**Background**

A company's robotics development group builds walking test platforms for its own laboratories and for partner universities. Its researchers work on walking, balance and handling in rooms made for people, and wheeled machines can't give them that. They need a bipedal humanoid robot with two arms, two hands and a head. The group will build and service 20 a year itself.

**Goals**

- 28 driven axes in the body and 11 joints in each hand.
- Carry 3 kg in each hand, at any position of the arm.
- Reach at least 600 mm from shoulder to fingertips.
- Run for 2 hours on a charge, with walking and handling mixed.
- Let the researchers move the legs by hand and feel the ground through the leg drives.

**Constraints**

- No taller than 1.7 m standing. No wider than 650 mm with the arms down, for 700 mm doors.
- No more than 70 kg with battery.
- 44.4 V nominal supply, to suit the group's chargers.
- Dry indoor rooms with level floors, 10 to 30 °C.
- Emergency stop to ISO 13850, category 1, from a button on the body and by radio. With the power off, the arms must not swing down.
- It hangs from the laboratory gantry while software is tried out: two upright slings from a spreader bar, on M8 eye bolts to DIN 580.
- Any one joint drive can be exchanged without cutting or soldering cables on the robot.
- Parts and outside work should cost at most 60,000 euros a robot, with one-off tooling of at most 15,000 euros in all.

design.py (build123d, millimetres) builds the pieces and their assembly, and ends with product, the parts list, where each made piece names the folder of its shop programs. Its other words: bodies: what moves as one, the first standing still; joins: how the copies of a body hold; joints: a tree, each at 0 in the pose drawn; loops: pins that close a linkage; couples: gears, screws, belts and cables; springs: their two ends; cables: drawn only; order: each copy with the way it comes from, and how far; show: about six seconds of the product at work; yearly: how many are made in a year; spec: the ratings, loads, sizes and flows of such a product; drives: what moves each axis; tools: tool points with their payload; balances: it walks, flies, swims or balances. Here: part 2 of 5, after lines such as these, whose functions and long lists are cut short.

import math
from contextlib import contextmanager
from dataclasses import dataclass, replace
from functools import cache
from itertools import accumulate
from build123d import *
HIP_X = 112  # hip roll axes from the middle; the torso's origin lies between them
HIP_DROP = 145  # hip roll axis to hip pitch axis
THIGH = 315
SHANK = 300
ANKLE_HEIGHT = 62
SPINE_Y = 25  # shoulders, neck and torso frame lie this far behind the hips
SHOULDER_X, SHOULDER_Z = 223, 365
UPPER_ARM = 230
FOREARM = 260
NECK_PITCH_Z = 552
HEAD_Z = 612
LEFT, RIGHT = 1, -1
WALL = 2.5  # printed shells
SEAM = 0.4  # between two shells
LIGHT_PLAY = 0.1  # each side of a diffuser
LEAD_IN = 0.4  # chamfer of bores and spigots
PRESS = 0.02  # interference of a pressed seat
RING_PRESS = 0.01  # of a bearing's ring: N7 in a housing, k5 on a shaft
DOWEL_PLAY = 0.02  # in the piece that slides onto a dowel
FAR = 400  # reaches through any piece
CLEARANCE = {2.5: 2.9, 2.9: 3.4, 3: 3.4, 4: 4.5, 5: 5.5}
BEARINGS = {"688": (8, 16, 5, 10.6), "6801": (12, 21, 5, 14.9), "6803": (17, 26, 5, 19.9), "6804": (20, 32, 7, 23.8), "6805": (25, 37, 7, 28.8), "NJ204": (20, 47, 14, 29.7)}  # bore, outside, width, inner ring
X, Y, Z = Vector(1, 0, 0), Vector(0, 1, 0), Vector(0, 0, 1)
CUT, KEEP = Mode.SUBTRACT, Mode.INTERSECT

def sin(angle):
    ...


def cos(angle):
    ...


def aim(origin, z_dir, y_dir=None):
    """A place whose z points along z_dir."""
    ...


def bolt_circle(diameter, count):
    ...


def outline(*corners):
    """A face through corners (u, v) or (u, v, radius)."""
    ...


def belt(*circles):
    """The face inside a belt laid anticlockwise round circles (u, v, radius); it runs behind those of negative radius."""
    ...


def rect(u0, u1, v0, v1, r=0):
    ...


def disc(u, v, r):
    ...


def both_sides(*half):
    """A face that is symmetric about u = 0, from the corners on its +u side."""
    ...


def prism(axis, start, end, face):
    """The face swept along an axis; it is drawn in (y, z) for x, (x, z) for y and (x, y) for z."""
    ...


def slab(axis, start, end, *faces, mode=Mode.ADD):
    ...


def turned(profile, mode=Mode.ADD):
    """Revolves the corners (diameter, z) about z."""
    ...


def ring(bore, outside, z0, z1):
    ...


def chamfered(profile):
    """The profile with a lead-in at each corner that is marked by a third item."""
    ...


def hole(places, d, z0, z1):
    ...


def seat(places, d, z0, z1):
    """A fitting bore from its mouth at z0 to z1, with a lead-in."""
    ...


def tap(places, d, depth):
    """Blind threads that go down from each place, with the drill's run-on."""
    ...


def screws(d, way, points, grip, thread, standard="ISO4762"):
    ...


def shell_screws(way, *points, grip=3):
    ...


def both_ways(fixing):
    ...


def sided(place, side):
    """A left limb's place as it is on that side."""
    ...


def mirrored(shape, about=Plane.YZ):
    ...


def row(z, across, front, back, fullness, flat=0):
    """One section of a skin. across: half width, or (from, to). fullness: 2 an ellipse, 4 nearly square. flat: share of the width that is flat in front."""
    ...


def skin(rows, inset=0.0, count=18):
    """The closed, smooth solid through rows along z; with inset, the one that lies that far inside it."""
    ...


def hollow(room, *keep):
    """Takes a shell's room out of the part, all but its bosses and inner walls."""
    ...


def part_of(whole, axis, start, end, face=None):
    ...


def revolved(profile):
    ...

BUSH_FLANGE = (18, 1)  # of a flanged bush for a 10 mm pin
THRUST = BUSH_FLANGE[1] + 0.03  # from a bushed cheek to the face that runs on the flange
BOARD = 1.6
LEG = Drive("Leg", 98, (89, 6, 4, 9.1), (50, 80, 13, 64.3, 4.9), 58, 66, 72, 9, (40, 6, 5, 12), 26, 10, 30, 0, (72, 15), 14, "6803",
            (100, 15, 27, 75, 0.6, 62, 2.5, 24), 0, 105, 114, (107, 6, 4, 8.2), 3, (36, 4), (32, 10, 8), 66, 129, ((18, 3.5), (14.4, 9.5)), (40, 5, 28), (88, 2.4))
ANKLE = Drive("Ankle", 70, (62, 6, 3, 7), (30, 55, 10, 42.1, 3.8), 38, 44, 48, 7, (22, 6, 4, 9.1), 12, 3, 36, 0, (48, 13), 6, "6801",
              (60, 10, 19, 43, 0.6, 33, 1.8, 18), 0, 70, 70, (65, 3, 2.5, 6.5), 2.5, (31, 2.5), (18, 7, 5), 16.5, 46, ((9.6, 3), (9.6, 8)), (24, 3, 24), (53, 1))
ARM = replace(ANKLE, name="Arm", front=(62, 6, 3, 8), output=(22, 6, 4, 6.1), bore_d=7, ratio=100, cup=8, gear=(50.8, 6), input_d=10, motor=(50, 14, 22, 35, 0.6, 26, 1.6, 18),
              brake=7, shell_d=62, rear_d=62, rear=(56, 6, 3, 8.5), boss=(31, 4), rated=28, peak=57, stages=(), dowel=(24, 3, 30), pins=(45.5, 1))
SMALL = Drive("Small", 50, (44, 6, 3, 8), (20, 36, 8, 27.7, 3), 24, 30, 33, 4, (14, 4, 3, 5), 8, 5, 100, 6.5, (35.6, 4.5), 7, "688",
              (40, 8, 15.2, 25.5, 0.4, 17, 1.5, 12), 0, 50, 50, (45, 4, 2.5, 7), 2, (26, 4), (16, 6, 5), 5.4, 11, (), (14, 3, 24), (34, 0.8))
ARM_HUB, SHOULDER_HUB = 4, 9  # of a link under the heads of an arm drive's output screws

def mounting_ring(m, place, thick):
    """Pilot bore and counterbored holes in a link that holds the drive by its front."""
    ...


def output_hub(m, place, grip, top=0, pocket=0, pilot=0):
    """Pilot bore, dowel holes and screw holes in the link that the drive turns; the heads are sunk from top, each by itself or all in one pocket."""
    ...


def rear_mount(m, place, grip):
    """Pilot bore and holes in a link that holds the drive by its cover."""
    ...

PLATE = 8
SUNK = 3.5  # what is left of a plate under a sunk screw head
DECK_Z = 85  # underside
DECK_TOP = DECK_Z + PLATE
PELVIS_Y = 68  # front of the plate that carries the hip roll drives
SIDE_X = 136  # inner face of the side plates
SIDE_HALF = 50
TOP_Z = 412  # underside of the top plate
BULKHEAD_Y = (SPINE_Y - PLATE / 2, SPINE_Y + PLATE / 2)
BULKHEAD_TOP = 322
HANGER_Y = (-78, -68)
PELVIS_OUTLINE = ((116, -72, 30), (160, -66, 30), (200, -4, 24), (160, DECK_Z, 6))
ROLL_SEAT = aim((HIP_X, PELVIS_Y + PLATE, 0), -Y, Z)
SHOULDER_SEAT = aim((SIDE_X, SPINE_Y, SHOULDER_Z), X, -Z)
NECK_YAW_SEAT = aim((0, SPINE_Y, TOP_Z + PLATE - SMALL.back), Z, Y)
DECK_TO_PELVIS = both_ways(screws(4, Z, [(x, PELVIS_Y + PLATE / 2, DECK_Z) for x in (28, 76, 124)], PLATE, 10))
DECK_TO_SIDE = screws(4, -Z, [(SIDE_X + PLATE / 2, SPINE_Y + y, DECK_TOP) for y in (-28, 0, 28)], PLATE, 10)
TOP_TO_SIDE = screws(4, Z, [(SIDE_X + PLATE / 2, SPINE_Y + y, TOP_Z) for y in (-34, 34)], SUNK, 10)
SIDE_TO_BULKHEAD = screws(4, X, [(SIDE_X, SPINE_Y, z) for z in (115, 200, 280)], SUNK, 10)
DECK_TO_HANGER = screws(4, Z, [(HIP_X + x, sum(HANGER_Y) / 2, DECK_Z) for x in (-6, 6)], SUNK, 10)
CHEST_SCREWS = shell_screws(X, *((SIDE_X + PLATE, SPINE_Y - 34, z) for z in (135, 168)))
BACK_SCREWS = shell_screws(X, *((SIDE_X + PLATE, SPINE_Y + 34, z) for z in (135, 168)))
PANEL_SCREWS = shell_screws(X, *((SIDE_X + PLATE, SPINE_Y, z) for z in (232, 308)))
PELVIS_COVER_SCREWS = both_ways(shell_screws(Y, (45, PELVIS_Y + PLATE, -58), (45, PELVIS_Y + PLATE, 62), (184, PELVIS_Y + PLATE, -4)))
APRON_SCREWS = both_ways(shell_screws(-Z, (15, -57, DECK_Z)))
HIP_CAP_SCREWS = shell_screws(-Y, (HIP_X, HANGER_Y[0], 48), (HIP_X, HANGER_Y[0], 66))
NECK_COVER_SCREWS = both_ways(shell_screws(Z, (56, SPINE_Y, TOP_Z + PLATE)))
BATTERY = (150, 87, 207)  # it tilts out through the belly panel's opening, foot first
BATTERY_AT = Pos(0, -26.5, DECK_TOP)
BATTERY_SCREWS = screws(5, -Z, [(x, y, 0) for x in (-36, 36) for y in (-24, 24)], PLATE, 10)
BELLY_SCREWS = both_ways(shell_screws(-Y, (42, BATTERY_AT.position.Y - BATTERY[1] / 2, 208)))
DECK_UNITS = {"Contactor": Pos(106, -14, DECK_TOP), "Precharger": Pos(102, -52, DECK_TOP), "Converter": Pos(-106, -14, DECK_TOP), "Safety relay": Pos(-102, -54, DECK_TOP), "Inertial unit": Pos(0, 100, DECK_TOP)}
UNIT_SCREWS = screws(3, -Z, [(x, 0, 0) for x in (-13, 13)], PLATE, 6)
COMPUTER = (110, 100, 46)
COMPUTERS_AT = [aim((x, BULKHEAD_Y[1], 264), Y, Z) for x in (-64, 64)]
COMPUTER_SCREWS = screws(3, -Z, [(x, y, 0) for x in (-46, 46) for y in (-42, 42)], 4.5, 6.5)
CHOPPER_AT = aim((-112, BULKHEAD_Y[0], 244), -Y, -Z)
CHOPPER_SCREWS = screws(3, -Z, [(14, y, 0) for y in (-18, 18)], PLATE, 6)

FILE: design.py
# Two lugs of the top plate come up through the shells. The collar of a DIN 580 M8 eye bolt seats on their metal, and its ring stands 11 mm outside the head, for upright slings from a spreader bar
LUG, LUG_LEAN, LUG_THREAD = 22, 45, (8, 14)  # width of the seat, its lean, and the thread with its depth
LUG_SEAT = aim((151, SPINE_Y, 427), (sin(LUG_LEAN), 0, cos(LUG_LEAN)), Y)
LUG_SEATS = [sided(LUG_SEAT, side) for side in (LEFT, RIGHT)]
POWER_BOARD = (150, 92)
LEG_SOCKET, LEG_PEGS = (56, -26), ((8.2, -4.8, 1.8), (-20.7, 0, 2.4))  # on the power board; from it, the pegs of socket and fuse holder
SPACER = 6
POWER_BOARD_AT = aim((0, BULKHEAD_Y[1] + SPACER, 156), Y, Z)
POWER_BOARD_SCREWS = screws(3, Z, [(x, y, -SPACER) for x in (-70, 70) for y in (-41, 41)], SPACER + BOARD, 6)
LEG_CABLE_HOLES = [Pos(x, 100) for x in (-60, 60)]


def make_deck():
    with BuildPart() as deck:
        slab("z", DECK_Z, DECK_TOP, both_sides((HIP_X - 14, HANGER_Y[1] + 2, 7), (HIP_X - 12, HANGER_Y[0], 2), (HIP_X + 12, HANGER_Y[0], 2), (HIP_X + 14, HANGER_Y[1] + 2, 7), (146, -30, 20), (146, 84, 20), (100, 124, 30)))
        for side in (LEFT, RIGHT):
            slab("z", DECK_Z, DECK_TOP, rect(*sorted((side * 36, side * 126)), 18, 60, 9), rect(*sorted((side * 48, side * 80)), -52, 8, 9), mode=CUT)
        slab("z", DECK_Z, DECK_TOP, rect(-24, 24, -44, 60, 9), mode=CUT)
        hole(LEG_CABLE_HOLES, 30, DECK_Z, DECK_TOP)
        for fixing in (DECK_TO_PELVIS, both_ways(DECK_TO_SIDE), BATTERY_SCREWS.at(BATTERY_AT), UNIT_SCREWS.at(*DECK_UNITS.values())):
            fixing.clear()
        both_ways(DECK_TO_HANGER).clear(PLATE)
        APRON_SCREWS.tapped(PLATE)
    return deck.part


def make_pelvis_plate():
    with BuildPart() as plate:
        slab("y", PELVIS_Y, PELVIS_Y + PLATE, both_sides(*PELVIS_OUTLINE))
        slab("y", PELVIS_Y + 5, PELVIS_Y + PLATE, rect(-48, 48, -44, 48, 12), mode=CUT)
        slab("y", PELVIS_Y, PELVIS_Y + PLATE, rect(-48, 48, 14, 48, 12), mode=CUT)  # for the hip cables, behind the apron
        slab("y", PELVIS_Y, PELVIS_Y + PLATE, rect(-10, 32, -7, 0, 3.4), mode=CUT)  # vent
        for side in (LEFT, RIGHT):
            mounting_ring(LEG, sided(ROLL_SEAT, side), PLATE)
        DECK_TO_PELVIS.tapped()
        PELVIS_COVER_SCREWS.tapped(PLATE)
    return plate.part


def make_side_plate():
    with BuildPart() as plate:
        slab("x", SIDE_X, SIDE_X + PLATE, both_sides((36, DECK_TOP), (SIDE_HALF, 180, 60), (SIDE_HALF, 380, 40), (42, TOP_Z)).translate((SPINE_Y, 0)))
        slab("x", SIDE_X, SIDE_X + PLATE, *(rect(SPINE_Y + y - 15, SPINE_Y + y + 15, 184, 320, 9) for y in (-25, 25)), mode=CUT)
        slab("x", SIDE_X, SIDE_X + PLATE, rect(SPINE_Y - 22, SPINE_Y + 22, 126, 176, 9), mode=CUT)
        mounting_ring(ARM, SHOULDER_SEAT, PLATE)
        DECK_TO_SIDE.tapped()
        TOP_TO_SIDE.tapped()
        SIDE_TO_BULKHEAD.clear(PLATE)
        for fixing in (CHEST_SCREWS, BACK_SCREWS, PANEL_SCREWS):
            fixing.tapped(PLATE)
    return plate.part


def make_bulkhead():
    with BuildPart() as plate:
        slab("y", *BULKHEAD_Y, rect(-SIDE_X, SIDE_X, DECK_TOP + 10, BULKHEAD_TOP, 4))
        for side in (LEFT, RIGHT):
            slab("y", *BULKHEAD_Y, rect(*sorted((side * 28, side * 100)), 210, 312, 12), rect(*sorted((side * 80, side * 118)), 114, 196, 9), mode=CUT)
        slab("y", *BULKHEAD_Y, rect(-60, 60, 114, 196, 12), mode=CUT)
        both_ways(SIDE_TO_BULKHEAD).tapped()
        COMPUTER_SCREWS.at(*COMPUTERS_AT).clear(PLATE)
        POWER_BOARD_SCREWS.at(POWER_BOARD_AT).tapped(PLATE)
        CHOPPER_SCREWS.at(CHOPPER_AT).clear()
    return plate.part


def lug_outline(side):
    (inner, _, top), (outer, _, low) = ((LUG_SEAT * Pos(way * LUG / 2, 0)).position for way in (-1, 1))
    heel = inner - top + TOP_Z + PLATE
    return outline(*((side * x, *more) for x, *more in ((heel - 8, TOP_Z), (outer - low + TOP_Z, TOP_Z), (outer, low), (inner, top), (heel, TOP_Z + PLATE, 6.5), (heel - 8, TOP_Z + PLATE))))


def make_top_plate():
    with BuildPart() as plate:
        slab("z", TOP_Z, TOP_Z + PLATE, rect(-SIDE_X - PLATE - 2, SIDE_X + PLATE + 2, SPINE_Y - 42, SPINE_Y + 42, 6))
        slab("z", TOP_Z, TOP_Z + PLATE, *(rect(*sorted((side * 68, side * 116)), SPINE_Y - 28, SPINE_Y + 28, 9) for side in (LEFT, RIGHT)), mode=CUT)
        hole([Pos(26, SPINE_Y + 29)], 16, TOP_Z, TOP_Z + PLATE)  # cables to neck and head
        slab("y", SPINE_Y - LUG / 2, SPINE_Y + LUG / 2, *(lug_outline(side) for side in (LEFT, RIGHT)))
        tap(LUG_SEATS, *LUG_THREAD)
        rear_mount(SMALL, NECK_YAW_SEAT, PLATE)
        both_ways(TOP_TO_SIDE).clear(PLATE)
        NECK_COVER_SCREWS.tapped(PLATE)
    return plate.part


def make_hanger():
    """Carries the front bearing of the hip roll axis."""
    _, outside, width, _ = BEARINGS["6804"]
    with BuildPart() as hanger:
        slab("y", *HANGER_Y, belt((HIP_X, 0, 25), (HIP_X + 12, DECK_Z, 0), (HIP_X - 12, DECK_Z, 0)))
        axis = aim((HIP_X, HANGER_Y[1], 0), -Y)
        seat([axis], outside - RING_PRESS, 0, width)
        hole([axis], outside - 4, 0, FAR)
        DECK_TO_HANGER.tapped()
        HIP_CAP_SCREWS.tapped(HANGER_Y[1] - HANGER_Y[0])
    return hanger.part


def tapped_unit(size, fixing, radius=4):
    with BuildPart() as unit:
        slab("z", 0, size[2], rect(-size[0] / 2, size[0] / 2, -size[1] / 2, size[1] / 2, radius))
        hole(fixing.places, fixing.d, 0, -fixing.thread - 1)
    return unit.part


def make_battery():
    with BuildPart() as pack:
        add(tapped_unit(BATTERY, BATTERY_SCREWS, 8))
        hole(BELLY_SCREWS.at(BATTERY_AT.inverse()).places, 3, 0, -7)
        slab("z", BATTERY[2], BATTERY[2] + 14, rect(-44, -20, -8, 4, 2))  # XT90 plug
    return pack.part


def make_power_board():
    with BuildPart() as board:
        slab("z", 0, BOARD, rect(-POWER_BOARD[0] / 2, POWER_BOARD[0] / 2, -POWER_BOARD[1] / 2, POWER_BOARD[1] / 2, 3))
        hole(POWER_BOARD_SCREWS.places, 3.2, 0, FAR)
        for across, up, d in LEG_PEGS:
            hole([Pos(side * (LEG_SOCKET[0] + across), LEG_SOCKET[1] + side * up) for side in (LEFT, RIGHT)], d, 0, FAR)
    return board.part


def make_contactor():
    return tapped_unit((40, 44, 56), UNIT_SCREWS, 12)


def make_converter():
    return tapped_unit((40, 56, 74), UNIT_SCREWS)


def make_precharger():
    return tapped_unit((36, 22, 44), UNIT_SCREWS, 3)


def make_safety_relay():
    return tapped_unit((36, 20, 90), UNIT_SCREWS, 2)


def make_brake_chopper():
    with BuildPart() as case:
        add(tapped_unit((44, 90, 30), CHOPPER_SCREWS))
        slab("z", 24, 30, *(rect(x - 2, x + 2, -FAR, FAR) for x in range(-14, 15, 7)), mode=CUT)  # fins over the resistor
    return case.part


def make_inertial_unit():
    return tapped_unit((38, 30, 18), UNIT_SCREWS)


def make_spacer():
    return revolved(ring(3.3, 6, 0, SPACER))


def make_computer():
    with BuildPart() as case:
        add(tapped_unit(COMPUTER, COMPUTER_SCREWS))
        slab("z", COMPUTER[2] - 14, COMPUTER[2], *(rect(x - 3, x + 3, -FAR, FAR) for x in range(-45, 46, 10)), mode=CUT)  # heat sink
    return case.part


# ---------------------------------------------------------------- Hip: cradle (roll) and bracket (yaw), about the hip's centre
CRADLE_Z = (-33, -25, 24)  # underside, floor, rim
CRADLE_R = (58, 66)
CRADLE_BACK, CRADLE_WALL = PELVIS_Y + PLATE - LEG.out, 7
YOKE_Y = (-67, -40)
HIP_NECK_R, HIP_BRIDGE_Z, HIP_FILLET = 31, (-86, -72), 8.5
YAW_SEAT = aim((0, 0, CRADLE_Z[1]), -Z, -X)
PITCH_SEAT = aim((46, 0, -HIP_DROP), X, Y)
YOKE_SCREWS = both_ways(screws(4, -Y, [(48, YOKE_Y[1], z) for z in (-15, 0, 15)], 8, 9.1))
COWL_SCREWS = both_ways(shell_screws(-Y, (11, -HIP_NECK_R, sum(HIP_BRIDGE_Z) / 2)))
# The pitch drive lies between two cheeks: the bracket's own, and a second on its cover. With the bridge they make a closed frame.
HIP_CHEEK, HIP_CHEEK_X, HIP_CHEEK_HALF = 6, PITCH_SEAT.position.X + LEG.back, 27.5  # thickness, inner face, and half the width of its head
HIP_CHEEK_SCREWS = screws(5, -X, [(HIP_CHEEK_X, y, sum(HIP_BRIDGE_Z) / 2) for y in (-22, 22)], HIP_CHEEK, 12)


def make_hip_cradle():
    with BuildPart() as cradle:
        slab("z", CRADLE_Z[0], CRADLE_Z[2], belt((0, 0, CRADLE_R[1]), (32, CRADLE_BACK - 6, 6), (-32, CRADLE_BACK - 6, 6)))
        slab("z", CRADLE_Z[1], CRADLE_Z[2], disc(0, 0, CRADLE_R[0] - 4), mode=CUT)
        slab("z", CRADLE_Z[1], CRADLE_Z[2], rect(-FAR, FAR, -FAR, YOKE_Y[1]), mode=CUT)
        slab("z", CRADLE_Z[1], CRADLE_Z[2], belt((-21, 8, 40), (21, 8, 40)), rect(-32, 32, 0, CRADLE_BACK - CRADLE_WALL, 7), mode=CUT)
        mounting_ring(LEG, YAW_SEAT, PLATE)
        roll = Pos(-HIP_X, 0, 0) * ROLL_SEAT
        output_hub(LEG, roll, CRADLE_WALL)
        YOKE_SCREWS.tapped()
    return cradle.part


def make_hip_yoke():
    """Closes the cradle in front and carries its journal."""
    journal, _, width, shoulder = BEARINGS["6804"]
    with BuildPart() as yoke:
        slab("z", CRADLE_Z[1] + 0.5, CRADLE_Z[2], both_sides((28, YOKE_Y[0], 12), (55, YOKE_Y[1] - 13, 3), (55, YOKE_Y[1])))
        slab("z", CRADLE_Z[1], CRADLE_Z[2], disc(0, 0, CRADLE_R[0] - 4), mode=CUT)
        slab("y", YOKE_Y[0], HANGER_Y[1], disc(0, 0, shoulder / 2))
        slab("y", HANGER_Y[1], HANGER_Y[1] - width, disc(0, 0, (journal + RING_PRESS) / 2))
        YOKE_SCREWS.clear(30)
    return yoke.part


def make_hip_bracket():
    """The bridge's end is faced to the measured length of its drive."""
    face, (under, top) = PITCH_SEAT.position.X, HIP_BRIDGE_Z
    with BuildPart() as bracket:
        slab("z", CRADLE_Z[0] - 1, top, disc(0, 0, HIP_NECK_R))
        slab("y", -HIP_NECK_R, HIP_NECK_R, outline((HIP_CHEEK_X, top), (HIP_CHEEK_X, under), (face, under, HIP_FILLET), (face, under - 10), (face + PLATE, under - 10), (face + PLATE, top)))
        slab("x", face, face + PLATE, belt((0, -HIP_DROP, 51), (HIP_NECK_R, under, 0), (HIP_NECK_R, top, 0), (-HIP_NECK_R, top, 0), (-HIP_NECK_R, under, 0)))
        output_hub(LEG, YAW_SEAT, 12, 52, pocket=50)
        mounting_ring(LEG, PITCH_SEAT, PLATE)
        COWL_SCREWS.at(Location(), Rot(0, 0, 180)).tapped()
        HIP_CHEEK_SCREWS.tapped()
        slab("x", -FAR, 0, rect(-4.5, 4.5, top + 2, -50, 3.5), mode=CUT)  # for the leads
    return bracket.part


def make_hip_cheek():
    """Its stub carries the inner thigh plate's bearing; the output encoder lies in its hub."""
    journal, _, _, shoulder = BEARINGS["6805"]
    outside, floor, centre, top = HIP_CHEEK_X - HIP_CHEEK, PITCH_SEAT.position.X + LEG.sleeve_end - 1, (0, -HIP_DROP), HIP_BRIDGE_Z[1]
    rim, blend = LEG.rear_d / 2 + 1, 3.5
    waist = -HIP_DROP + math.sqrt((rim + blend) ** 2 - (HIP_CHEEK_HALF + blend) ** 2) + 0.1
    head = [(HIP_CHEEK_HALF + blend, waist, -blend), (HIP_CHEEK_HALF - 3, top - 3, 3)]
    with BuildPart() as cheek:
        slab("x", outside, HIP_CHEEK_X, belt((*centre, rim), *head, *((-y, z, r) for y, z, r in reversed(head))))
        slab("x", floor - 4, outside, disc(*centre, LEG.boss[0] / 2 + 5))
        slab("x", -THIGH_X[0], floor - 4, disc(*centre, math.floor(shoulder) / 2))
        slab("x", -THIGH_X[1], -THIGH_X[0], disc(*centre, (journal + RING_PRESS) / 2))
        seat([aim((0, *centre), X)], LEG.boss[0], HIP_CHEEK_X, floor)
        hole([aim((0, *centre), X)], 18, -FAR, FAR)
        hole([PITCH_SEAT * Rot(0, 0, 30) * place for place in bolt_circle(74, 6)], 24, -FAR, 0)
        LEG.rear_screws(HIP_CHEEK).at(PITCH_SEAT).clear()
        HIP_CHEEK_SCREWS.clear()
    return cheek.part


# ---------------------------------------------------------------- Thigh, about the hip pitch axis
THIGH_X = (55, 62)  # faces of the side plates
THIGH_PLATE = THIGH_X[1] - THIGH_X[0]
KNEE_DRIVE = (-22, -135)
KNEE_SEAT = aim((THIGH_X[0] + LEG.back, *KNEE_DRIVE), -X, (0, 1, 1))
KNEE_CRANK = 45
KNEE_CRANK_ANGLE = 27  # from the thigh's axis toward the front, with the knee straight
CRANK_X = (THIGH_X[0] + LEG.back - LEG.out - 9, THIGH_X[0] + LEG.back - LEG.out)
KNEE_ROD_X = (CRANK_X[0] - 8.5, CRANK_X[0] - 0.5)
KNEE_ROD = math.hypot(KNEE_DRIVE[0], THIGH + KNEE_DRIVE[1])
KNEE_PIN_D = 15  # for 8.4 kN in the rod: the drive's peak at either end of the knee's range
KNEE_EYE = 12.5
KNEE_COLLAR = (18, 1.5)
CIRCLIP = (14.3, 1.1, 9)  # DIN 471 15 x 1: the groove, its width, and where it starts on the pin
TONGUE = 15  # half thickness of the shank frame
KNEE_BEARING = "NJ204"  # an opposed pair of roller bearings, 22 kN static: the overhung rod puts 12 kN on the nearer one
SEALING_WASHER = (44, 0.5, 0.2)  # outside, thickness, and its gap to the bearing's outer ring
FORK_X = (CRANK_X[1] + SEALING_WASHER[1], 44)
FORK_GAP = TONGUE + 0.5
FORK_BLOCK = (58, 100)  # above the knee
FORK_DOWELS = [aim((THIGH_X[0], 0, z - THIGH), X) for z in (69, 89)]  # they carry the rod's force from plate to fork
FORK_DOWEL = (8, 16, 10)  # diameter, length, and its depth in the fork
KNEE_JOURNAL = 20  # on the crank, in a bush of the inner plate, which takes 7.4 kN of the rod's 8.4: the drive lies between both plates
KNEE_ROOT = 0.6  # the ground fillet where the knee shaft grows out of its lever
KNEE_WASHER = (28, 4)  # the end plate at the shaft's other end
KNEE_SCREW = screws(5, Z, [(0, 0, 0)], KNEE_WASHER[1] + SEALING_WASHER[1], 13)
KNEE_FLOAT = 0.2  # end play between the two bearings' ribs: the far inner ring is pressed flush with the shaft's end
KNEE_SHAFT_END = aim((KNEE_FLOAT - FORK_X[0], 0, 0), X)
POSTS = ((-48, -57), (48, -70))
POST_SCREWS = screws(5, X, [(THIGH_X[0], y, z) for y, z in POSTS], THIGH_PLATE, 11)
FORK_SCREWS = screws(5, X, [(THIGH_X[0], y, z - THIGH) for y in (-9, 9) for z in (64, 94)], THIGH_PLATE, 11)
THIGH_FRONT_SCREWS = shell_screws(X, (THIGH_X[1], -25, -33), (THIGH_X[1], -25, -212))
THIGH_REAR_SCREWS = shell_screws(X, (THIGH_X[1], 28, -33), (THIGH_X[1], 42, -98))


def thigh_outline(more=0):
    return belt(*((y, z, r + more) for y, z, r in ((0, 0, 45), (*KNEE_DRIVE, 58), (-3, 66 - THIGH, 18), (*POSTS[1], 13))))


def thigh_plate():
    slab("x", *THIGH_X, thigh_outline())
    POST_SCREWS.clear()
    FORK_SCREWS.clear()
    hole(FORK_DOWELS, FORK_DOWEL[0] + DOWEL_PLAY, 0, THIGH_PLATE)
    hole([KNEE_SEAT * place for place in bolt_circle(68, 6)], 25, -FAR, 0)
    THIGH_FRONT_SCREWS.tapped(THIGH_PLATE)
    THIGH_REAR_SCREWS.tapped(THIGH_PLATE)
    slab("x", *THIGH_X, belt((-16, -56, 12), (22, -62, 15)), mode=CUT)


def make_outer_thigh_plate():
    with BuildPart() as plate:
        thigh_plate()
        output_hub(LEG, Pos(0, 0, HIP_DROP) * PITCH_SEAT, THIGH_PLATE)
        rear_mount(LEG, KNEE_SEAT, THIGH_PLATE)
    return plate.part


def make_inner_thigh_plate():
    with BuildPart() as plate:
        thigh_plate()
        seat([aim((0, 0, 0), X)], BEARINGS["6805"][1] - RING_PRESS, THIGH_X[1], THIGH_X[0])
        seat([aim((0, *KNEE_DRIVE), X)], KNEE_JOURNAL + 2, THIGH_X[1], THIGH_X[0])
    return plate.part


THIGH_POST = chamfered([(0, -THIGH_X[0]), (12, -THIGH_X[0], 1), (12, THIGH_X[0], 1), (0, THIGH_X[0])])


def make_thigh_post():
    with BuildPart() as post:
        turned(THIGH_POST)
        tap([aim((0, 0, end * THIGH_X[0]), Z * end) for end in (-1, 1)], POST_SCREWS.d, POST_SCREWS.thread)
    return post.part


def make_knee_fork():
    """About the knee axis."""
    _, outside, width, _ = BEARINGS[KNEE_BEARING]
    with BuildPart() as fork:
        slab("x", -THIGH_X[0], THIGH_X[0], rect(-15, 15, *FORK_BLOCK))
        slab("x", *FORK_X, belt((0, 0, 27.5), (15, FORK_BLOCK[0], 0), (-15, FORK_BLOCK[0], 0)))
        slab("y", -FAR, FAR, outline((-FORK_GAP, -FAR), (FORK_GAP, -FAR), (FORK_GAP, 54, 8.5), (-FORK_GAP, 54, 8.5)), rect(-36, 36, 82, FAR, 8.5), mode=CUT)
        axis = [aim((0, 0, 0), X)]
        hole(axis, outside - 5, -FAR, FAR)
        seat(axis, outside - RING_PRESS, FORK_X[0], FORK_X[0] + width)
        seat(axis, outside - RING_PRESS, FORK_X[1], -FORK_X[0] - width)
        both_ways(FORK_SCREWS).at(Pos(0, 0, THIGH)).tapped()
        seat([Pos(0, 0, THIGH) * sided(place, side) for place in FORK_DOWELS for side in (LEFT, RIGHT)], FORK_DOWEL[0] - PRESS, 0, -FORK_DOWEL[2])
    return fork.part


def knee_arm(hub, angle=0):
    pin = (-KNEE_CRANK * sin(angle), KNEE_CRANK * cos(angle))
    slab("x", *CRANK_X, belt((0, 0, hub), (*pin, KNEE_EYE)))
    place, floor = [aim((0, *pin), X)], CRANK_X[1] - KNEE_COLLAR[1]
    hole(place, KNEE_COLLAR[0] + 0.3, floor, CRANK_X[1])
    seat(place, KNEE_PIN_D - 0.03, floor, CRANK_X[0])


def make_knee_crank():
    with BuildPart() as crank:
        knee_arm(28)
        slab("x", -THIGH_X[1], CRANK_X[0], disc(0, 0, KNEE_JOURNAL / 2))
        output_hub(LEG, aim((KNEE_SEAT.position.X, 0, 0), -X, Z), SUNK, 9, pilot=3)
    return crank.part


def knee_lever(stock=0):
    """Lever and knee shaft are one piece, so that no joint carries the rod's torque and tilt. stock: on the shaft, for grinding."""
    r, root, end = (BEARINGS[KNEE_BEARING][0] + RING_PRESS) / 2 + stock, CRANK_X[1], KNEE_SHAFT_END.position.X
    flank = [(root, r), (end, r)] if stock else [(root, r, KNEE_ROOT), (end - LEAD_IN, r), (end, r - LEAD_IN)]
    with BuildPart() as lever:
        knee_arm(17, KNEE_CRANK_ANGLE)
        revolve(outline((CRANK_X[0], 0), (CRANK_X[0], r + 2), (root, r + 2), *flank, (end, 0)), axis=Axis.X)
        hole([aim((0, 0, 0), Y)], 8, -FAR, FAR)  # for the spring pin
        KNEE_SCREW.at(KNEE_SHAFT_END).tapped()
    return lever.part


def make_left_knee_lever():
    return knee_lever()


def make_right_knee_lever():
    return mirrored(knee_lever())


def knee_washer_profile():
    """It seats on the shaft's end, and its spigot centres the sealing washer."""
    spigot, thick = BEARINGS[KNEE_BEARING][0] + 2 * KNEE_ROOT, SEALING_WASHER[1]
    return chamfered([(CLEARANCE[5], 0), (spigot, 0), (spigot, thick), (KNEE_WASHER[0], thick), (KNEE_WASHER[0], KNEE_SCREW.grip, 1), (CLEARANCE[5], KNEE_SCREW.grip)])


def make_knee_washer():
    return revolved(knee_washer_profile())


def make_spring_pin():
    return revolved([(4.8, 0), (7.2, 0), (8.04, 1.6), (8.04, 38.4), (7.2, 40), (4.8, 40)])


def make_sealing_washer():
    (bore, _, _, shoulder), (outside, thick, gap) = BEARINGS[KNEE_BEARING], SEALING_WASHER
    bore += 2 * KNEE_ROOT + 0.1
    return revolved([(bore, 0), (shoulder - 1, 0), (shoulder - 1, gap), (outside, gap), (outside, thick), (bore, thick)])


def make_knee_rod():
    """Hangs from its upper eye, about its middle plane. Its waist lies forward, to pass the crank's journal."""
    front, back, eye, blend, thick = -11, 4, KNEE_EYE, 30, KNEE_ROD_X[1] - KNEE_ROD_X[0]
    hollows = lambda edge: [(edge + math.copysign(blend, edge), z, -blend) for drop in [math.sqrt((eye + blend) ** 2 - (abs(edge) + blend) ** 2) + 0.5] for z in (-drop, drop - KNEE_ROD)]
    with BuildPart() as rod:
        slab("x", -thick / 2, thick / 2, belt((0, 0, eye), *hollows(front), (0, -KNEE_ROD, eye), *hollows(back)[::-1]))
        seat([aim((0, 0, z), X) for z in (0, -KNEE_ROD)], KNEE_PIN_D + 2, thick / 2, -thick / 2)
    return rod.part


def knee_pin_profile():
    """z = 0 is the face of crank or lever on the rod's side; the collar lies sunk in the other."""
    (collar, thick), (groove, width, start), back = KNEE_COLLAR, CIRCLIP, CRANK_X[0] - CRANK_X[1]
    return chamfered([(0, back), (collar, back), (collar, back + thick), (KNEE_PIN_D, back + thick), (KNEE_PIN_D, start), (groove, start), (groove, start + width),
                      (KNEE_PIN_D, start + width), (KNEE_PIN_D, start + 3, 1), (0, start + 3)])


def make_knee_pin():
    return revolved(knee_pin_profile())


def make_circlip():
    groove, _, start = CIRCLIP
    with BuildPart() as clip:
        slab("z", start + 0.05, start + 1.05, disc(0, -0.4, groove / 2 + 1.8), rect(-3.4, 3.4, 6, 10.7, 1.2))
        slab("z", start, start + 2, disc(0, 0, groove / 2), rect(-0.4, 0.4, 0, FAR), disc(-1.9, 9.2, 0.85), disc(1.9, 9.2, 0.85), mode=CUT)
    return clip.part


# ---------------------------------------------------------------- Shank about the knee; ankle and foot about the ankle
ANKLE_DRIVE_Z = {1: -100, -1: -178}  # by the way that the output faces
ANKLE_SEATS = {way: aim((16 * way, 0, z), X * way, Z) for way, z in ANKLE_DRIVE_Z.items()}
# Pitch and roll share the cranks' swing: the controller takes roll down to 5 degrees in the last 10 degrees of pitch, to keep the long rod off the lower drive
ANKLE_CRANK, ANKLE_CRANK_ANGLE = 49, 12  # the cranks and the heel lever point back, and rise by this angle
ANKLE_CRANK_X = (16 + ANKLE.out, 16 + ANKLE.out + 5)
HEEL = (ANKLE_CRANK * cos(ANKLE_CRANK_ANGLE), ANKLE_CRANK * sin(ANKLE_CRANK_ANGLE))
HEEL_X, HEEL_HALF, HEEL_SLOT = 22, 11.5, 3.5  # the rods' lower ends, and the heel block's faces and slot, from the middle
BALL_D, BALL_STAND, BALL_THREAD, ROD_END = 13, 9, 8, 26  # ball links at the cranks, which tilt 11 of their 18 degrees: ball, its centre above the face, the stud's thread, and the shank's reach
ROD_D = 8  # the rods, and the threads of the ball links
# At the heel each rod ends in a universal joint: a swivel turns in the heel block for pitch, and the rod's eye swings in its fork for roll.
SWIVEL_D, SWIVEL_FORK, SWIVEL_PIN = 14, (-7, 6), 5  # head, and its slot's floor and end from the pin
ROD_EYE, ROD_EYE_END = (5.5, 3), 31  # radius and half thickness; reach of its shank
E_CLIP = (8, 1.1, 16.3)  # DIN 6799 size 8: groove, its width, outside
CROSS = (8.5, 23.5, 11)  # half sizes
ANKLE_PIN_D = 10
CROSS_PLAY = (0.2, 0.3)  # end play between the bushes' flanges: along the pitch pin, and along the roll pins
ANKLE_GAP, BLOCK_Y = (half + play / 2 + BUSH_FLANGE[1] for half, play in zip(CROSS, CROSS_PLAY))  # the shank's cheeks and the foot's blocks, from the ankle's centre
SOLE = 4
FOOT_Z = (SOLE - ANKLE_HEIGHT, SOLE + 6 - ANKLE_HEIGHT)
SHIN_SCREWS = both_ways(shell_screws(X, (TONGUE, -29, -139), (TONGUE, -7, -242)))
CALF_SCREWS = shell_screws(Y, (0, 40, -139), (0, 15, -252))
HEEL_SCREWS = screws(5, -Z, [(0, y, FOOT_Z[1]) for y in (32, 48)], 6, 12, "ISO10642")
TOE_SCREWS = screws(5, -Z, [(x, -31.5, FOOT_Z[1]) for x in (-7, 7)], 6, 12, "ISO10642")
SHOE_TOE_SCREWS = both_ways(screws(2.9, -Z, [(28, -70, FOOT_Z[1])], 3, 8, "TAPPING"))
SHOE_HEEL_SCREWS = both_ways(screws(2.9, -Z, [(28, 26, FOOT_Z[1])], 3, 8, "TAPPING"))

def make_shank_frame():
    upper, lower = ANKLE_DRIVE_Z.values()
    with BuildPart() as frame:
        slab("x", -TONGUE, TONGUE, belt((0, 0, 22), (-56.5, -43, -40), (0, upper, 40), (0, lower, 40), (-45, -234, -30), (0, -SHANK, 15), (45, -234, -30), (0, lower, 40), (0, upper, 40), (56.5, -43, -40)))
        for way, place in ANKLE_SEATS.items():
            slab("x", TONGUE * way, 22 * way, disc(0, ANKLE_DRIVE_Z[way], 38.5))
            hole([place], ANKLE.shell_d + 1, -FAR, 0)
            mounting_ring(ANKLE, place, 6)
        slab("y", -FAR, FAR, outline((-ANKLE_GAP, -FAR), (ANKLE_GAP, -FAR), (ANKLE_GAP, 38 - SHANK, 8.5), (-ANKLE_GAP, 38 - SHANK, 8.5)), mode=CUT)
        seat([aim((0, 0, 0), X)], BEARINGS[KNEE_BEARING][0] + 0.02, TONGUE, -TONGUE)
        hole([aim((0, 0, -44), X)], 20, -FAR, FAR)
        hole([aim((0, 0, 0), Y)], 8, -30, 30)  # for the spring pin
        hole([aim((0, 0, -SHANK), X)], ANKLE_PIN_D + 2, -FAR, FAR)
        SHIN_SCREWS.tapped()
        CALF_SCREWS.tapped()
    return frame.part


def make_ankle_crank():
    with BuildPart() as crank:
        slab("x", *ANKLE_CRANK_X, belt((0, 0, 17), (ANKLE_CRANK, 0, 7.5)))
        slab("x", ANKLE_CRANK_X[1] - BALL_THREAD, ANKLE_CRANK_X[0], disc(ANKLE_CRANK, 0, 7.5))
        output_hub(ANKLE, aim((16, 0, 0), X, Z), 5)
        hole([aim((0, ANKLE_CRANK, 0), X)], ROD_D, 0, FAR)  # tapped for the ball stud
    return crank.part


def ankle_rod_length(way):
    return math.hypot(SHANK + ANKLE_DRIVE_Z[way], ANKLE_CRANK_X[1] + BALL_STAND - HEEL_X)


def ankle_rod_profile(way):
    end = ankle_rod_length(way) - ROD_EYE_END
    return [(0, ROD_END - 9), (ROD_D - 1.6, ROD_END - 9), (ROD_D, ROD_END - 8.2), (ROD_D, end + 8.2), (ROD_D - 1.6, end + 9), (0, end + 9)]


def make_long_ankle_rod():
    return revolved(ankle_rod_profile(1))


def make_short_ankle_rod():
    return revolved(ankle_rod_profile(-1))


def make_ball_stud():
    """About the ball's centre; the thread points to -z. It is screwed in by the hexagon socket in the ball."""
    neck, top = 6.5, 5.5
    with BuildPart() as stud:
        Sphere(BALL_D / 2)
        turned([(0, 0), (neck, 0), (neck, 1 - BALL_STAND), (10.5, 0.6 - BALL_STAND), (10.5, -BALL_STAND), (ROD_D, -BALL_STAND), (ROD_D, -BALL_STAND - BALL_THREAD), (0, -BALL_STAND - BALL_THREAD)])
        slab("z", top, BALL_D, disc(0, 0, BALL_D), mode=CUT)
        with BuildSketch(Plane.XY.offset(top)):
            RegularPolygon(2, 6, major_radius=False)
        extrude(amount=-3, mode=CUT)
    return stud.part


def ball_eye(ball, reach, shank, width):
    """An eye round x at the origin, with its shank along +z."""
    slab("x", -width / 2, width / 2, belt((0, 0, 0.72 * ball), (0, 1.1 * ball, shank / 2)))
    slab("z", 1.15 * ball, reach, disc(0, 0, shank / 2))
    Sphere(ball / 2 + 0.03, mode=CUT)


def make_ball_socket():
    with BuildPart() as socket:
        ball_eye(BALL_D, ROD_END, ROD_D + 3, 8.5)
        hole([Location()], ROD_D, ROD_END, ROD_END - 10)
    return socket.part


def swivel_profile():
    """About the rod's pin; z points away from the heel block."""
    shoulder, end = HEEL_HALF + THRUST - HEEL_X, 0.8 - HEEL_X
    return chamfered([(0, end), (ANKLE_PIN_D, end, 1), (ANKLE_PIN_D, shoulder), (SWIVEL_D, shoulder), (SWIVEL_D, SWIVEL_FORK[1], 1), (0, SWIVEL_FORK[1])])


def make_heel_swivel():
    groove, width, _ = E_CLIP
    with BuildPart() as swivel:
        turned(swivel_profile())
        turned(ring(groove, SWIVEL_D, HEEL_SLOT - HEEL_X - width, HEEL_SLOT - HEEL_X), mode=CUT)
        slab("z", *SWIVEL_FORK, rect(-FAR, FAR, -ROD_EYE[1] - 0.05, ROD_EYE[1] + 0.05), mode=CUT)
        hole([aim((0, 0, 0), Y)], SWIVEL_PIN - PRESS, -FAR, FAR)
    return swivel.part


def make_e_clip():
    groove, _, outside = E_CLIP
    with BuildPart() as clip:
        slab("z", 0, 1, disc(0, 0, outside / 2))
        slab("z", 0, 1, disc(0, 0, groove / 2), outline((-3.6, 0), (-5, -9), (5, -9), (3.6, 0)), mode=CUT)
    return clip.part


def make_ankle_rod_eye():
    """Round y at the origin, with its shank along +z."""
    (radius, half), shank, start = ROD_EYE, 6, 15
    flank = [(shank, 6.2, half - shank), (shank, 10.5, half - shank), (shank, start, 0), (shank, ROD_EYE_END, 0)]
    with BuildPart() as eye:
        slab("y", -shank, shank, belt((0, 0, radius), *flank, *((-x, z, r) for x, z, r in reversed(flank))))
        for way in (1, -1):
            slab("y", way * half, way * FAR, rect(-FAR, FAR, -FAR, start), mode=CUT)
        seat([aim((0, 0, 0), Y)], SWIVEL_PIN + 2, half, -half)
        tap([Pos(0, 0, ROD_EYE_END)], ROD_D, 11)
    return eye.part


def make_ankle_cross():
    with BuildPart() as cross:
        slab("x", -CROSS[0], CROSS[0], rect(-CROSS[1], CROSS[1], -CROSS[2], CROSS[2], 3))
        seat([aim((0, 0, 0), X)], ANKLE_PIN_D - PRESS, CROSS[0], -CROSS[0])
        seat([aim((0, 0, 0), Y * way) for way in (-1, 1)], ANKLE_PIN_D - PRESS, CROSS[1], 0)
    return cross.part


def make_heel_block():
    back, top = HEEL[0] + 9.5, HEEL[1] + 9.5
    with BuildPart() as block:
        slab("x", -HEEL_HALF, HEEL_HALF, outline((BLOCK_Y, FOOT_Z[1]), (back, FOOT_Z[1]), (back, top, 9), (46, top, 8), (BLOCK_Y, 10, 2)))
        slab("y", HEEL[0] - 9.5, FAR, rect(-HEEL_SLOT, HEEL_SLOT, -3, FAR, 3.4), mode=CUT)  # for the swivels' clips
        seat([aim((0, 0, 0), Y)], ANKLE_PIN_D + 2, BLOCK_Y, BLOCK_Y + 11.5)
        hole([aim((0, *HEEL), X)], ANKLE_PIN_D + 2, -FAR, FAR)
        HEEL_SCREWS.tapped()
    return block.part


def make_toe_block():
    with BuildPart() as block:
        slab("y", -BLOCK_Y - 14, -BLOCK_Y, belt((0, 0, 9), (-13, FOOT_Z[1], 0), (13, FOOT_Z[1], 0)))
        seat([aim((0, 0, 0), -Y)], ANKLE_PIN_D + 2, BLOCK_Y, BLOCK_Y + 14)
        TOE_SCREWS.tapped()
    return block.part


def make_foot_plate():
    with BuildPart() as plate:
        slab("z", *FOOT_Z, both_sides((22, -136, 18), (42, -84, 60), (42, 10, 60), (22, 62, 18)))
        slab("z", *FOOT_Z, rect(-18, 18, -112, -50, 9), mode=CUT)
        HEEL_SCREWS.clear()
        TOE_SCREWS.clear()
        SHOE_TOE_SCREWS.clear(6)
        SHOE_HEEL_SCREWS.clear(6)
    return plate.part


def make_sole():
    with BuildPart() as sole:
        slab("z", -ANKLE_HEIGHT, FOOT_Z[0], both_sides((36, -150, 34), (51, -90, 120), (51, 14, 120), (36, 73, 34)))
        hole((SHOE_TOE_SCREWS + SHOE_HEEL_SCREWS + HEEL_SCREWS + TOE_SCREWS).places, 7, 0, FAR)  # for the driver
    return sole.part


# ---------------------------------------------------------------- Arm: about the shoulder's centre, the elbow and the wrist
RING = 6
ARM_PITCH_SEAT = Pos(-SHOULDER_X, -SPINE_Y, -SHOULDER_Z) * SHOULDER_SEAT
ARM_ROLL_SEAT = aim((0, 18, 0), Y, -X)
SHOULDER_WEB_X = (-54, -48)
TWIST_FOOT_Z = (-77, -70)
TWIST_SEAT = aim((0, 0, TWIST_FOOT_Z[0] + ARM.back), -Z, Y)
ELBOW_CHEEK_X = (-47, -41)
ELBOW_SEAT = aim((ELBOW_CHEEK_X[1] - ARM.back, 0, -UPPER_ARM), X, Z)
ELBOW_FLANGE_Z = (TWIST_SEAT.position.Z - ARM.out - 14, TWIST_SEAT.position.Z - ARM.out)
FOREARM_X = (ELBOW_SEAT.position.X + ARM.out, ELBOW_SEAT.position.X + ARM.out + RING)
FOREARM_FOOT_Z = (-67, -60)
FOREARM_SEAT = aim((0, 0, FOREARM_FOOT_Z[0] + SMALL.back), -Z, Y)
WRIST_TOP = FOREARM_SEAT.position.Z - SMALL.out
UPPER_FRONT_SCREWS = shell_screws(X, *((32, y, sum(TWIST_FOOT_Z) / 2) for y in (-12, 10)))
UPPER_REAR_SCREWS = shell_screws(X, *((18, 32, z) for z in (-28, -56)))
ELBOW_COVER_SCREWS = shell_screws(Y, (-19, 18, ELBOW_FLANGE_Z[0] + 5)) + shell_screws(-Y, (-19, -18, ELBOW_FLANGE_Z[0] + 5))
ELBOW_COLLAR_SCREWS = shell_screws(X, *((22, y, ELBOW_FLANGE_Z[0] + 4) for y in (-10, 10)))
FOREARM_SCREWS = shell_screws(X, *((FOREARM_X[1], -10, z) for z in (-30, -50)), grip=2.5)
CUFF_SCREWS = shell_screws(-X, *((-15, 0, z) for z in (-212, -223)))

WRIST_LEVER, WRIST_SPREAD = 18, 13  # the two actuators' balls, from the forearm's axis
WRIST_TAIL_Z = -148
WRIST_OFFSET = 6  # flexion axis to deviation axis
WRIST_BALL, WRIST_STAND, WRIST_BALL_TOP, WRIST_EYE = 8, 6, 3.4, 2.6
BALL_SCREW = screws(3, Z, [(0, 0, -WRIST_STAND)], WRIST_STAND + WRIST_BALL_TOP, 7.4)
YOKE_BASE_Z = (-22, -17)
TANG_X, TANG_END = (-3, 5), -36
PALM_SCREWS = screws(3, X, [(TANG_X[1], y, -31) for y in (-3.6, 3.6)], 6, 6, "ISO7380")


def make_shoulder_bracket():
    y = ARM_ROLL_SEAT.position.Y
    with BuildPart() as bracket:
        slab("x", ARM_PITCH_SEAT.position.X + ARM.out, SHOULDER_WEB_X[0], disc(0, 0, 18))
        slab("x", *SHOULDER_WEB_X, belt((0, 0, 18), (y, -18, 0), (y, 18, 0)))
        slab("y", y, y + RING, belt((0, 0, 36), (-46, 28, -10), (SHOULDER_WEB_X[0], 18, 0), (SHOULDER_WEB_X[0], -18, 0), (-46, -28, -10)))
        output_hub(ARM, ARM_PITCH_SEAT, SHOULDER_HUB, 32, pocket=30)
        mounting_ring(ARM, ARM_ROLL_SEAT, RING)
    return bracket.part


def make_upper_arm_link():
    face = ARM_ROLL_SEAT.position.Y + ARM.out
    with BuildPart() as link:
        slab("y", face, face + 3, disc(0, 0, 18))
        slab("y", face + 3, face + 11, belt((0, 0, 18), (-18, TWIST_FOOT_Z[0], 0), (18, TWIST_FOOT_Z[0], 0)))
        slab("z", *TWIST_FOOT_Z, both_sides((32, -32, 17), (32, face + 3, 6)))
        output_hub(ARM, ARM_ROLL_SEAT, ARM_HUB, 11)
        rear_mount(ARM, TWIST_SEAT, 7)
        for fixing in (UPPER_FRONT_SCREWS, UPPER_REAR_SCREWS):
            both_ways(fixing).tapped()
    return link.part


def make_elbow_bracket():
    with BuildPart() as bracket:
        slab("z", *ELBOW_FLANGE_Z, outline((ELBOW_CHEEK_X[1], -18), (22, -18, 3), (22, 18, 3), (ELBOW_CHEEK_X[1], 18)))
        slab("z", ELBOW_FLANGE_Z[1] - 6.5, ELBOW_FLANGE_Z[1], rect(-FAR, -24, -FAR, FAR), mode=CUT)
        slab("x", *ELBOW_CHEEK_X, belt((0, -UPPER_ARM, 32), (18, ELBOW_FLANGE_Z[0], 0), (18, ELBOW_FLANGE_Z[1] - 6.5, 0), (-18, ELBOW_FLANGE_Z[1] - 6.5, 0), (-18, ELBOW_FLANGE_Z[0], 0)))
        output_hub(ARM, TWIST_SEAT, ARM_HUB, 14, pocket=30)
        rear_mount(ARM, ELBOW_SEAT, RING)
        ELBOW_COVER_SCREWS.tapped()
        ELBOW_COLLAR_SCREWS.tapped()
    return bracket.part


def make_forearm_link():
    with BuildPart() as link:
        slab("x", *FOREARM_X, belt((0, 0, 18), (-18, FOREARM_FOOT_Z[0], 0), (18, FOREARM_FOOT_Z[0], 0)))
        slab("z", *FOREARM_FOOT_Z, belt((0, 0, 26), (FOREARM_X[0], -18, 0), (FOREARM_X[0], 18, 0)))
        output_hub(ARM, Pos(0, 0, UPPER_ARM) * ELBOW_SEAT, ARM_HUB, RING)
        rear_mount(SMALL, FOREARM_SEAT, 7)
        FOREARM_SCREWS.at(Location(), Pos(0, 20, 0)).tapped(RING)
    return link.part


def make_wrist_frame():
    flange, tail = WRIST_TOP - 5, WRIST_TAIL_Z
    with BuildPart() as frame:
        spine = ((-18, WRIST_TOP), (-18, -196, 20), (-15, -206, 20), (-15, -230), (-2, -230), (-2, -208, 10), (-11, -196, 10), (-11, flange, 3.5))
        lug = ((WRIST_LEVER - 6, flange, 3.5), (WRIST_LEVER - 6, tail - 6, 5.9), (WRIST_LEVER + 6, tail - 6, 5.9), (WRIST_LEVER + 6, WRIST_TOP))
        slab("y", -9, 9, outline(*spine, *lug), belt((-15, -230, 0), (0, -FOREARM, 5.5), (-2, -230, 0)))
        for way in (1, -1):
            slab("y", way * (WRIST_SPREAD - WRIST_STAND), way * FAR, rect(0, FAR, -FAR, flange - 4), mode=CUT)
        slab("x", -FAR, FAR, outline((-5.25, -FAR), (5.25, -FAR), (5.25, 27 - FOREARM, 4.5), (-5.25, 27 - FOREARM, 4.5)), mode=CUT)
        output_hub(SMALL, FOREARM_SEAT, 5)
        hole([aim((WRIST_LEVER, 0, tail), Y)], BALL_SCREW.d, -FAR, FAR)  # tapped
        hole([aim((0, 0, -FOREARM), Y)], 3.98, -FAR, FAR)
        CUFF_SCREWS.tapped()
    return frame.part


def make_wrist_cross():
    with BuildPart() as cross:
        slab("y", -5, 5, rect(-9, 9, -WRIST_OFFSET - 4.5, 4.5, 2))
        hole([aim((0, 0, 0), Y), aim((0, 0, -WRIST_OFFSET), X)], 4.03, -FAR, FAR)
    return cross.part


def make_wrist_yoke():
    half = WRIST_SPREAD - WRIST_STAND
    with BuildPart() as yoke:
        slab("z", *YOKE_BASE_Z, rect(-14, 19, -half, half))
        slab("y", -half, half, outline((9.25, YOKE_BASE_Z[1]), (19, YOKE_BASE_Z[1]), (23, -4, 4), (23, 4.5, 4), (13, 4.5, 2), (9.25, -1)))
        slab("x", -14, -9.25, belt((0, -WRIST_OFFSET, 5), (-half, YOKE_BASE_Z[1], 0), (half, YOKE_BASE_Z[1], 0)))
        slab("x", *TANG_X, rect(-half, half, TANG_END, YOKE_BASE_Z[0]))
        hole([aim((WRIST_LEVER, 0, 0), Y)], BALL_SCREW.d, -FAR, FAR)  # tapped
        hole([aim((0, 0, -WRIST_OFFSET), X)], 3.98, -FAR, FAR)
        PALM_SCREWS.tapped(TANG_X[1] - TANG_X[0])
    return yoke.part


ACTUATOR_CASE = 86  # from its tail eye to its nose
ACTUATOR_FORCE = 150  # N; twice this at peak


def make_wrist_ball():
    with BuildPart() as ball:
        Sphere(WRIST_BALL / 2)
        turned([(0, 0), (4.2, 0), (4.2, 1 - WRIST_STAND), (6.5, 0.6 - WRIST_STAND), (6.5, -WRIST_STAND), (0, -WRIST_STAND)])
        slab("z", WRIST_BALL_TOP, WRIST_BALL, disc(0, 0, WRIST_BALL), mode=CUT)
        hole([Location()], BALL_SCREW.d + 0.1, -FAR, FAR)
    return ball.part


def make_wrist_actuator():
    with BuildPart() as case:
        ball_eye(WRIST_BALL, 14, 7, WRIST_EYE)
        slab("z", 14, ACTUATOR_CASE, disc(0, 0, 10))
        hole([Location()], 6.05, 36, ACTUATOR_CASE)
    return case.part


def make_wrist_actuator_rod():
    with BuildPart() as rod:
        ball_eye(WRIST_BALL, 54, 6, WRIST_EYE)
    return rod.part


# ---------------------------------------------------------------- Neck and head frame, about the neck pitch axis
NECK_YAW_HUB = Pos(0, -SPINE_Y, -NECK_PITCH_Z) * NECK_YAW_SEAT
NECK_CHEEK_X = (-34, -29)
NECK_PITCH_SEAT = aim((NECK_CHEEK_X[1] - SMALL.back, 0, 0), X, Z)
HEAD_CHEEK_X = (NECK_PITCH_SEAT.position.X + SMALL.out, NECK_PITCH_SEAT.position.X + SMALL.out + 6)
HEAD_UP = HEAD_Z - NECK_PITCH_Z
CROSSBAR_X, CROSSBAR_Z = 132, (HEAD_UP - 3, HEAD_UP + 3)
CROSSBAR_SCREWS = screws(3, Z, [(sum(HEAD_CHEEK_X) / 2, y, CROSSBAR_Z[0]) for y in (-14, 14)], 6, 8)
HEAD_FRONT_SCREWS = both_ways(shell_screws(X, (CROSSBAR_X, -24, HEAD_UP)))
HEAD_REAR_SCREWS = both_ways(shell_screws(X, (CROSSBAR_X, 28, HEAD_UP)))
CAMERA, CAMERA_POST = (90, 25, 25), 30
CAMERA_AT = Pos(0, -94, CROSSBAR_Z[1] + CAMERA_POST)  # close behind the visor and above the eyes, which lie outside its 87 x 58 degrees
CAMERA_SCREWS = screws(3, -Z, [(x, 0, 0) for x in (-22.5, 22.5)], CAMERA_POST + 6, 5)


def make_neck_bracket():
    z = NECK_YAW_HUB.position.Z + SMALL.out
    with BuildPart() as bracket:
        slab("z", z, z + 5, belt((0, 0, 12), (NECK_CHEEK_X[1], 12, 0), (NECK_CHEEK_X[1], -12, 0)))
        slab("x", *NECK_CHEEK_X, belt((0, 0, 26), (-27, -38, -15), (-12, z, 0), (12, z, 0), (27, -38, -15)))
        output_hub(SMALL, NECK_YAW_HUB, 5)
        rear_mount(SMALL, NECK_PITCH_SEAT, 5)
    return bracket.part


def make_head_cheek():
    with BuildPart() as cheek:
        slab("x", *HEAD_CHEEK_X, belt((0, 0, 12), (22, CROSSBAR_Z[0], 0), (-22, CROSSBAR_Z[0], 0)))
        output_hub(SMALL, NECK_PITCH_SEAT, 6)
        CROSSBAR_SCREWS.tapped()
    return cheek.part


def make_depth_camera():
    with BuildPart() as camera:
        slab("y", -CAMERA[1] / 2, CAMERA[1] / 2, rect(-CAMERA[0] / 2, CAMERA[0] / 2, 0, CAMERA[2], 10))
        hole([aim((x, -CAMERA[1] / 2, CAMERA[2] / 2), Y) for x in (-25, 0, 25)], 9, 0, 1)  # lenses
        hole(CAMERA_SCREWS.places, CAMERA_SCREWS.d, 0, -CAMERA_SCREWS.thread - 1)
    return camera.part


def make_camera_post():
    return revolved(ring(3.2, 8, 0, CAMERA_POST))


def make_head_crossbar():
    with BuildPart() as bar:
        slab("z", *CROSSBAR_Z, both_sides((30, -102, 6), (44, -32, 12), (CROSSBAR_X, -32, 2), (CROSSBAR_X, 36, 2)))
        slab("z", *CROSSBAR_Z, *(rect(*sorted((side * 50, side * 118)), -22, 26, 9) for side in (LEFT, RIGHT)), rect(-22, 22, -80, 26, 9), mode=CUT)
        CROSSBAR_SCREWS.clear()
        CAMERA_SCREWS.at(CAMERA_AT).clear()
        HEAD_FRONT_SCREWS.tapped()
        HEAD_REAR_SCREWS.tapped()
    return bar.part


# ---------------------------------------------------------------- Head
HEAD_ROWS = (row(-128, 22, -10, 10, 2.6), row(-127, 56, -26, 26, 2.8), row(-123.5, 95, -45, 45, 3), row(-116, 122, -59, 59, 3), row(-104, 134, -68, 68, 2.9), row(-86, 143, -77, 77, 2.8),
             row(-50, 150, -86, 86, 2.7), row(0, 153, -90, 90, 2.6), row(50, 149, -87, 87, 2.6), row(90, 131, -76, 76, 2.5), row(115, 98, -56, 56, 2.4), row(127, 55, -31, 31, 2.3), row(130, 20, -11, 11, 2.2))
HEAD_AT = aim((0, 0, HEAD_UP), Y, -Z)
VISOR_Y, RIM_Y, HEAD_SPLIT = -116, -88, 3
EYE_X, EYE_BACK = 47, -119
SIDE_LIGHT_X, CHIN_BACK, CHIN_Z = 146, -90, HEAD_UP - 66


def head_skin(inset=0.0):
    return skin(HEAD_ROWS, inset, 24).moved(HEAD_AT)


def eye_outline(x, less=0):
    return belt((x, HEAD_UP - 22, 9 - less), (x, HEAD_UP + 22, 9 - less))


def side_light_outline(less=0):
    return belt((-44, HEAD_UP, 6 - less), (46, HEAD_UP, 6 - less))


def chin_outline(less=0):
    return belt((-52, CHIN_Z, 4.5 - less), (52, CHIN_Z, 4.5 - less))


@cache
def head_shell():
    pads = [prism("x", *sorted((side * (SIDE_LIGHT_X - WALL), side * FAR)), belt((-44, HEAD_UP, 9), (46, HEAD_UP, 9))) for side in (LEFT, RIGHT)]
    with BuildPart() as shell:
        add(head_skin())
        hollow(head_skin(WALL), *pads, *HEAD_FRONT_SCREWS.bosses(), *HEAD_REAR_SCREWS.bosses())
        for side in (LEFT, RIGHT):
            slab("x", side * SIDE_LIGHT_X, side * FAR, side_light_outline(), mode=CUT)
        hole([aim((0, 1, HEAD_UP), X)], 5, -FAR, FAR)  # for the side lights' leads
        slab("z", -FAR, 0, rect(-47, 47, -66, 66, 44), mode=CUT)  # for the neck
        slab("y", -FAR, 0, eye_outline(-EYE_X), eye_outline(EYE_X), mode=CUT)
        slab("y", -FAR, CHIN_BACK, chin_outline(), mode=CUT)
        (HEAD_FRONT_SCREWS + HEAD_REAR_SCREWS).clear(40)
    return shell.part


def make_visor():
    return part_of(head_shell(), "y", -FAR, VISOR_Y - 0.12)  # leaves room for the glue


def make_visor_rim():
    return part_of(head_shell(), "y", VISOR_Y, RIM_Y)


def make_head_front():
    return part_of(head_shell(), "y", RIM_Y, HEAD_SPLIT - SEAM / 2)


def make_head_back():
    return part_of(head_shell(), "y", HEAD_SPLIT + SEAM / 2, FAR)


def make_eye():
    return part_of(head_skin(-0.6), "y", -FAR, EYE_BACK, eye_outline(EYE_X, LIGHT_PLAY))


def make_camera_hood():
    """From the camera's face to the visor: it keeps the eyes' light off the lenses"""
    face, foot, half = CAMERA_AT.position.Y - CAMERA[1] / 2, CAMERA_AT.position.Z, CAMERA[0] / 2
    return part_of(head_skin(WALL + 0.5), "y", -FAR, face, rect(-half, half, foot, foot + CAMERA[2], 10) - rect(1.5 - half, half - 1.5, foot + 1.5, foot + CAMERA[2] - 1.5, 8.5))


def make_chin_light():
    return part_of(head_skin(-0.6), "y", -FAR, CHIN_BACK, chin_outline(LIGHT_PLAY))
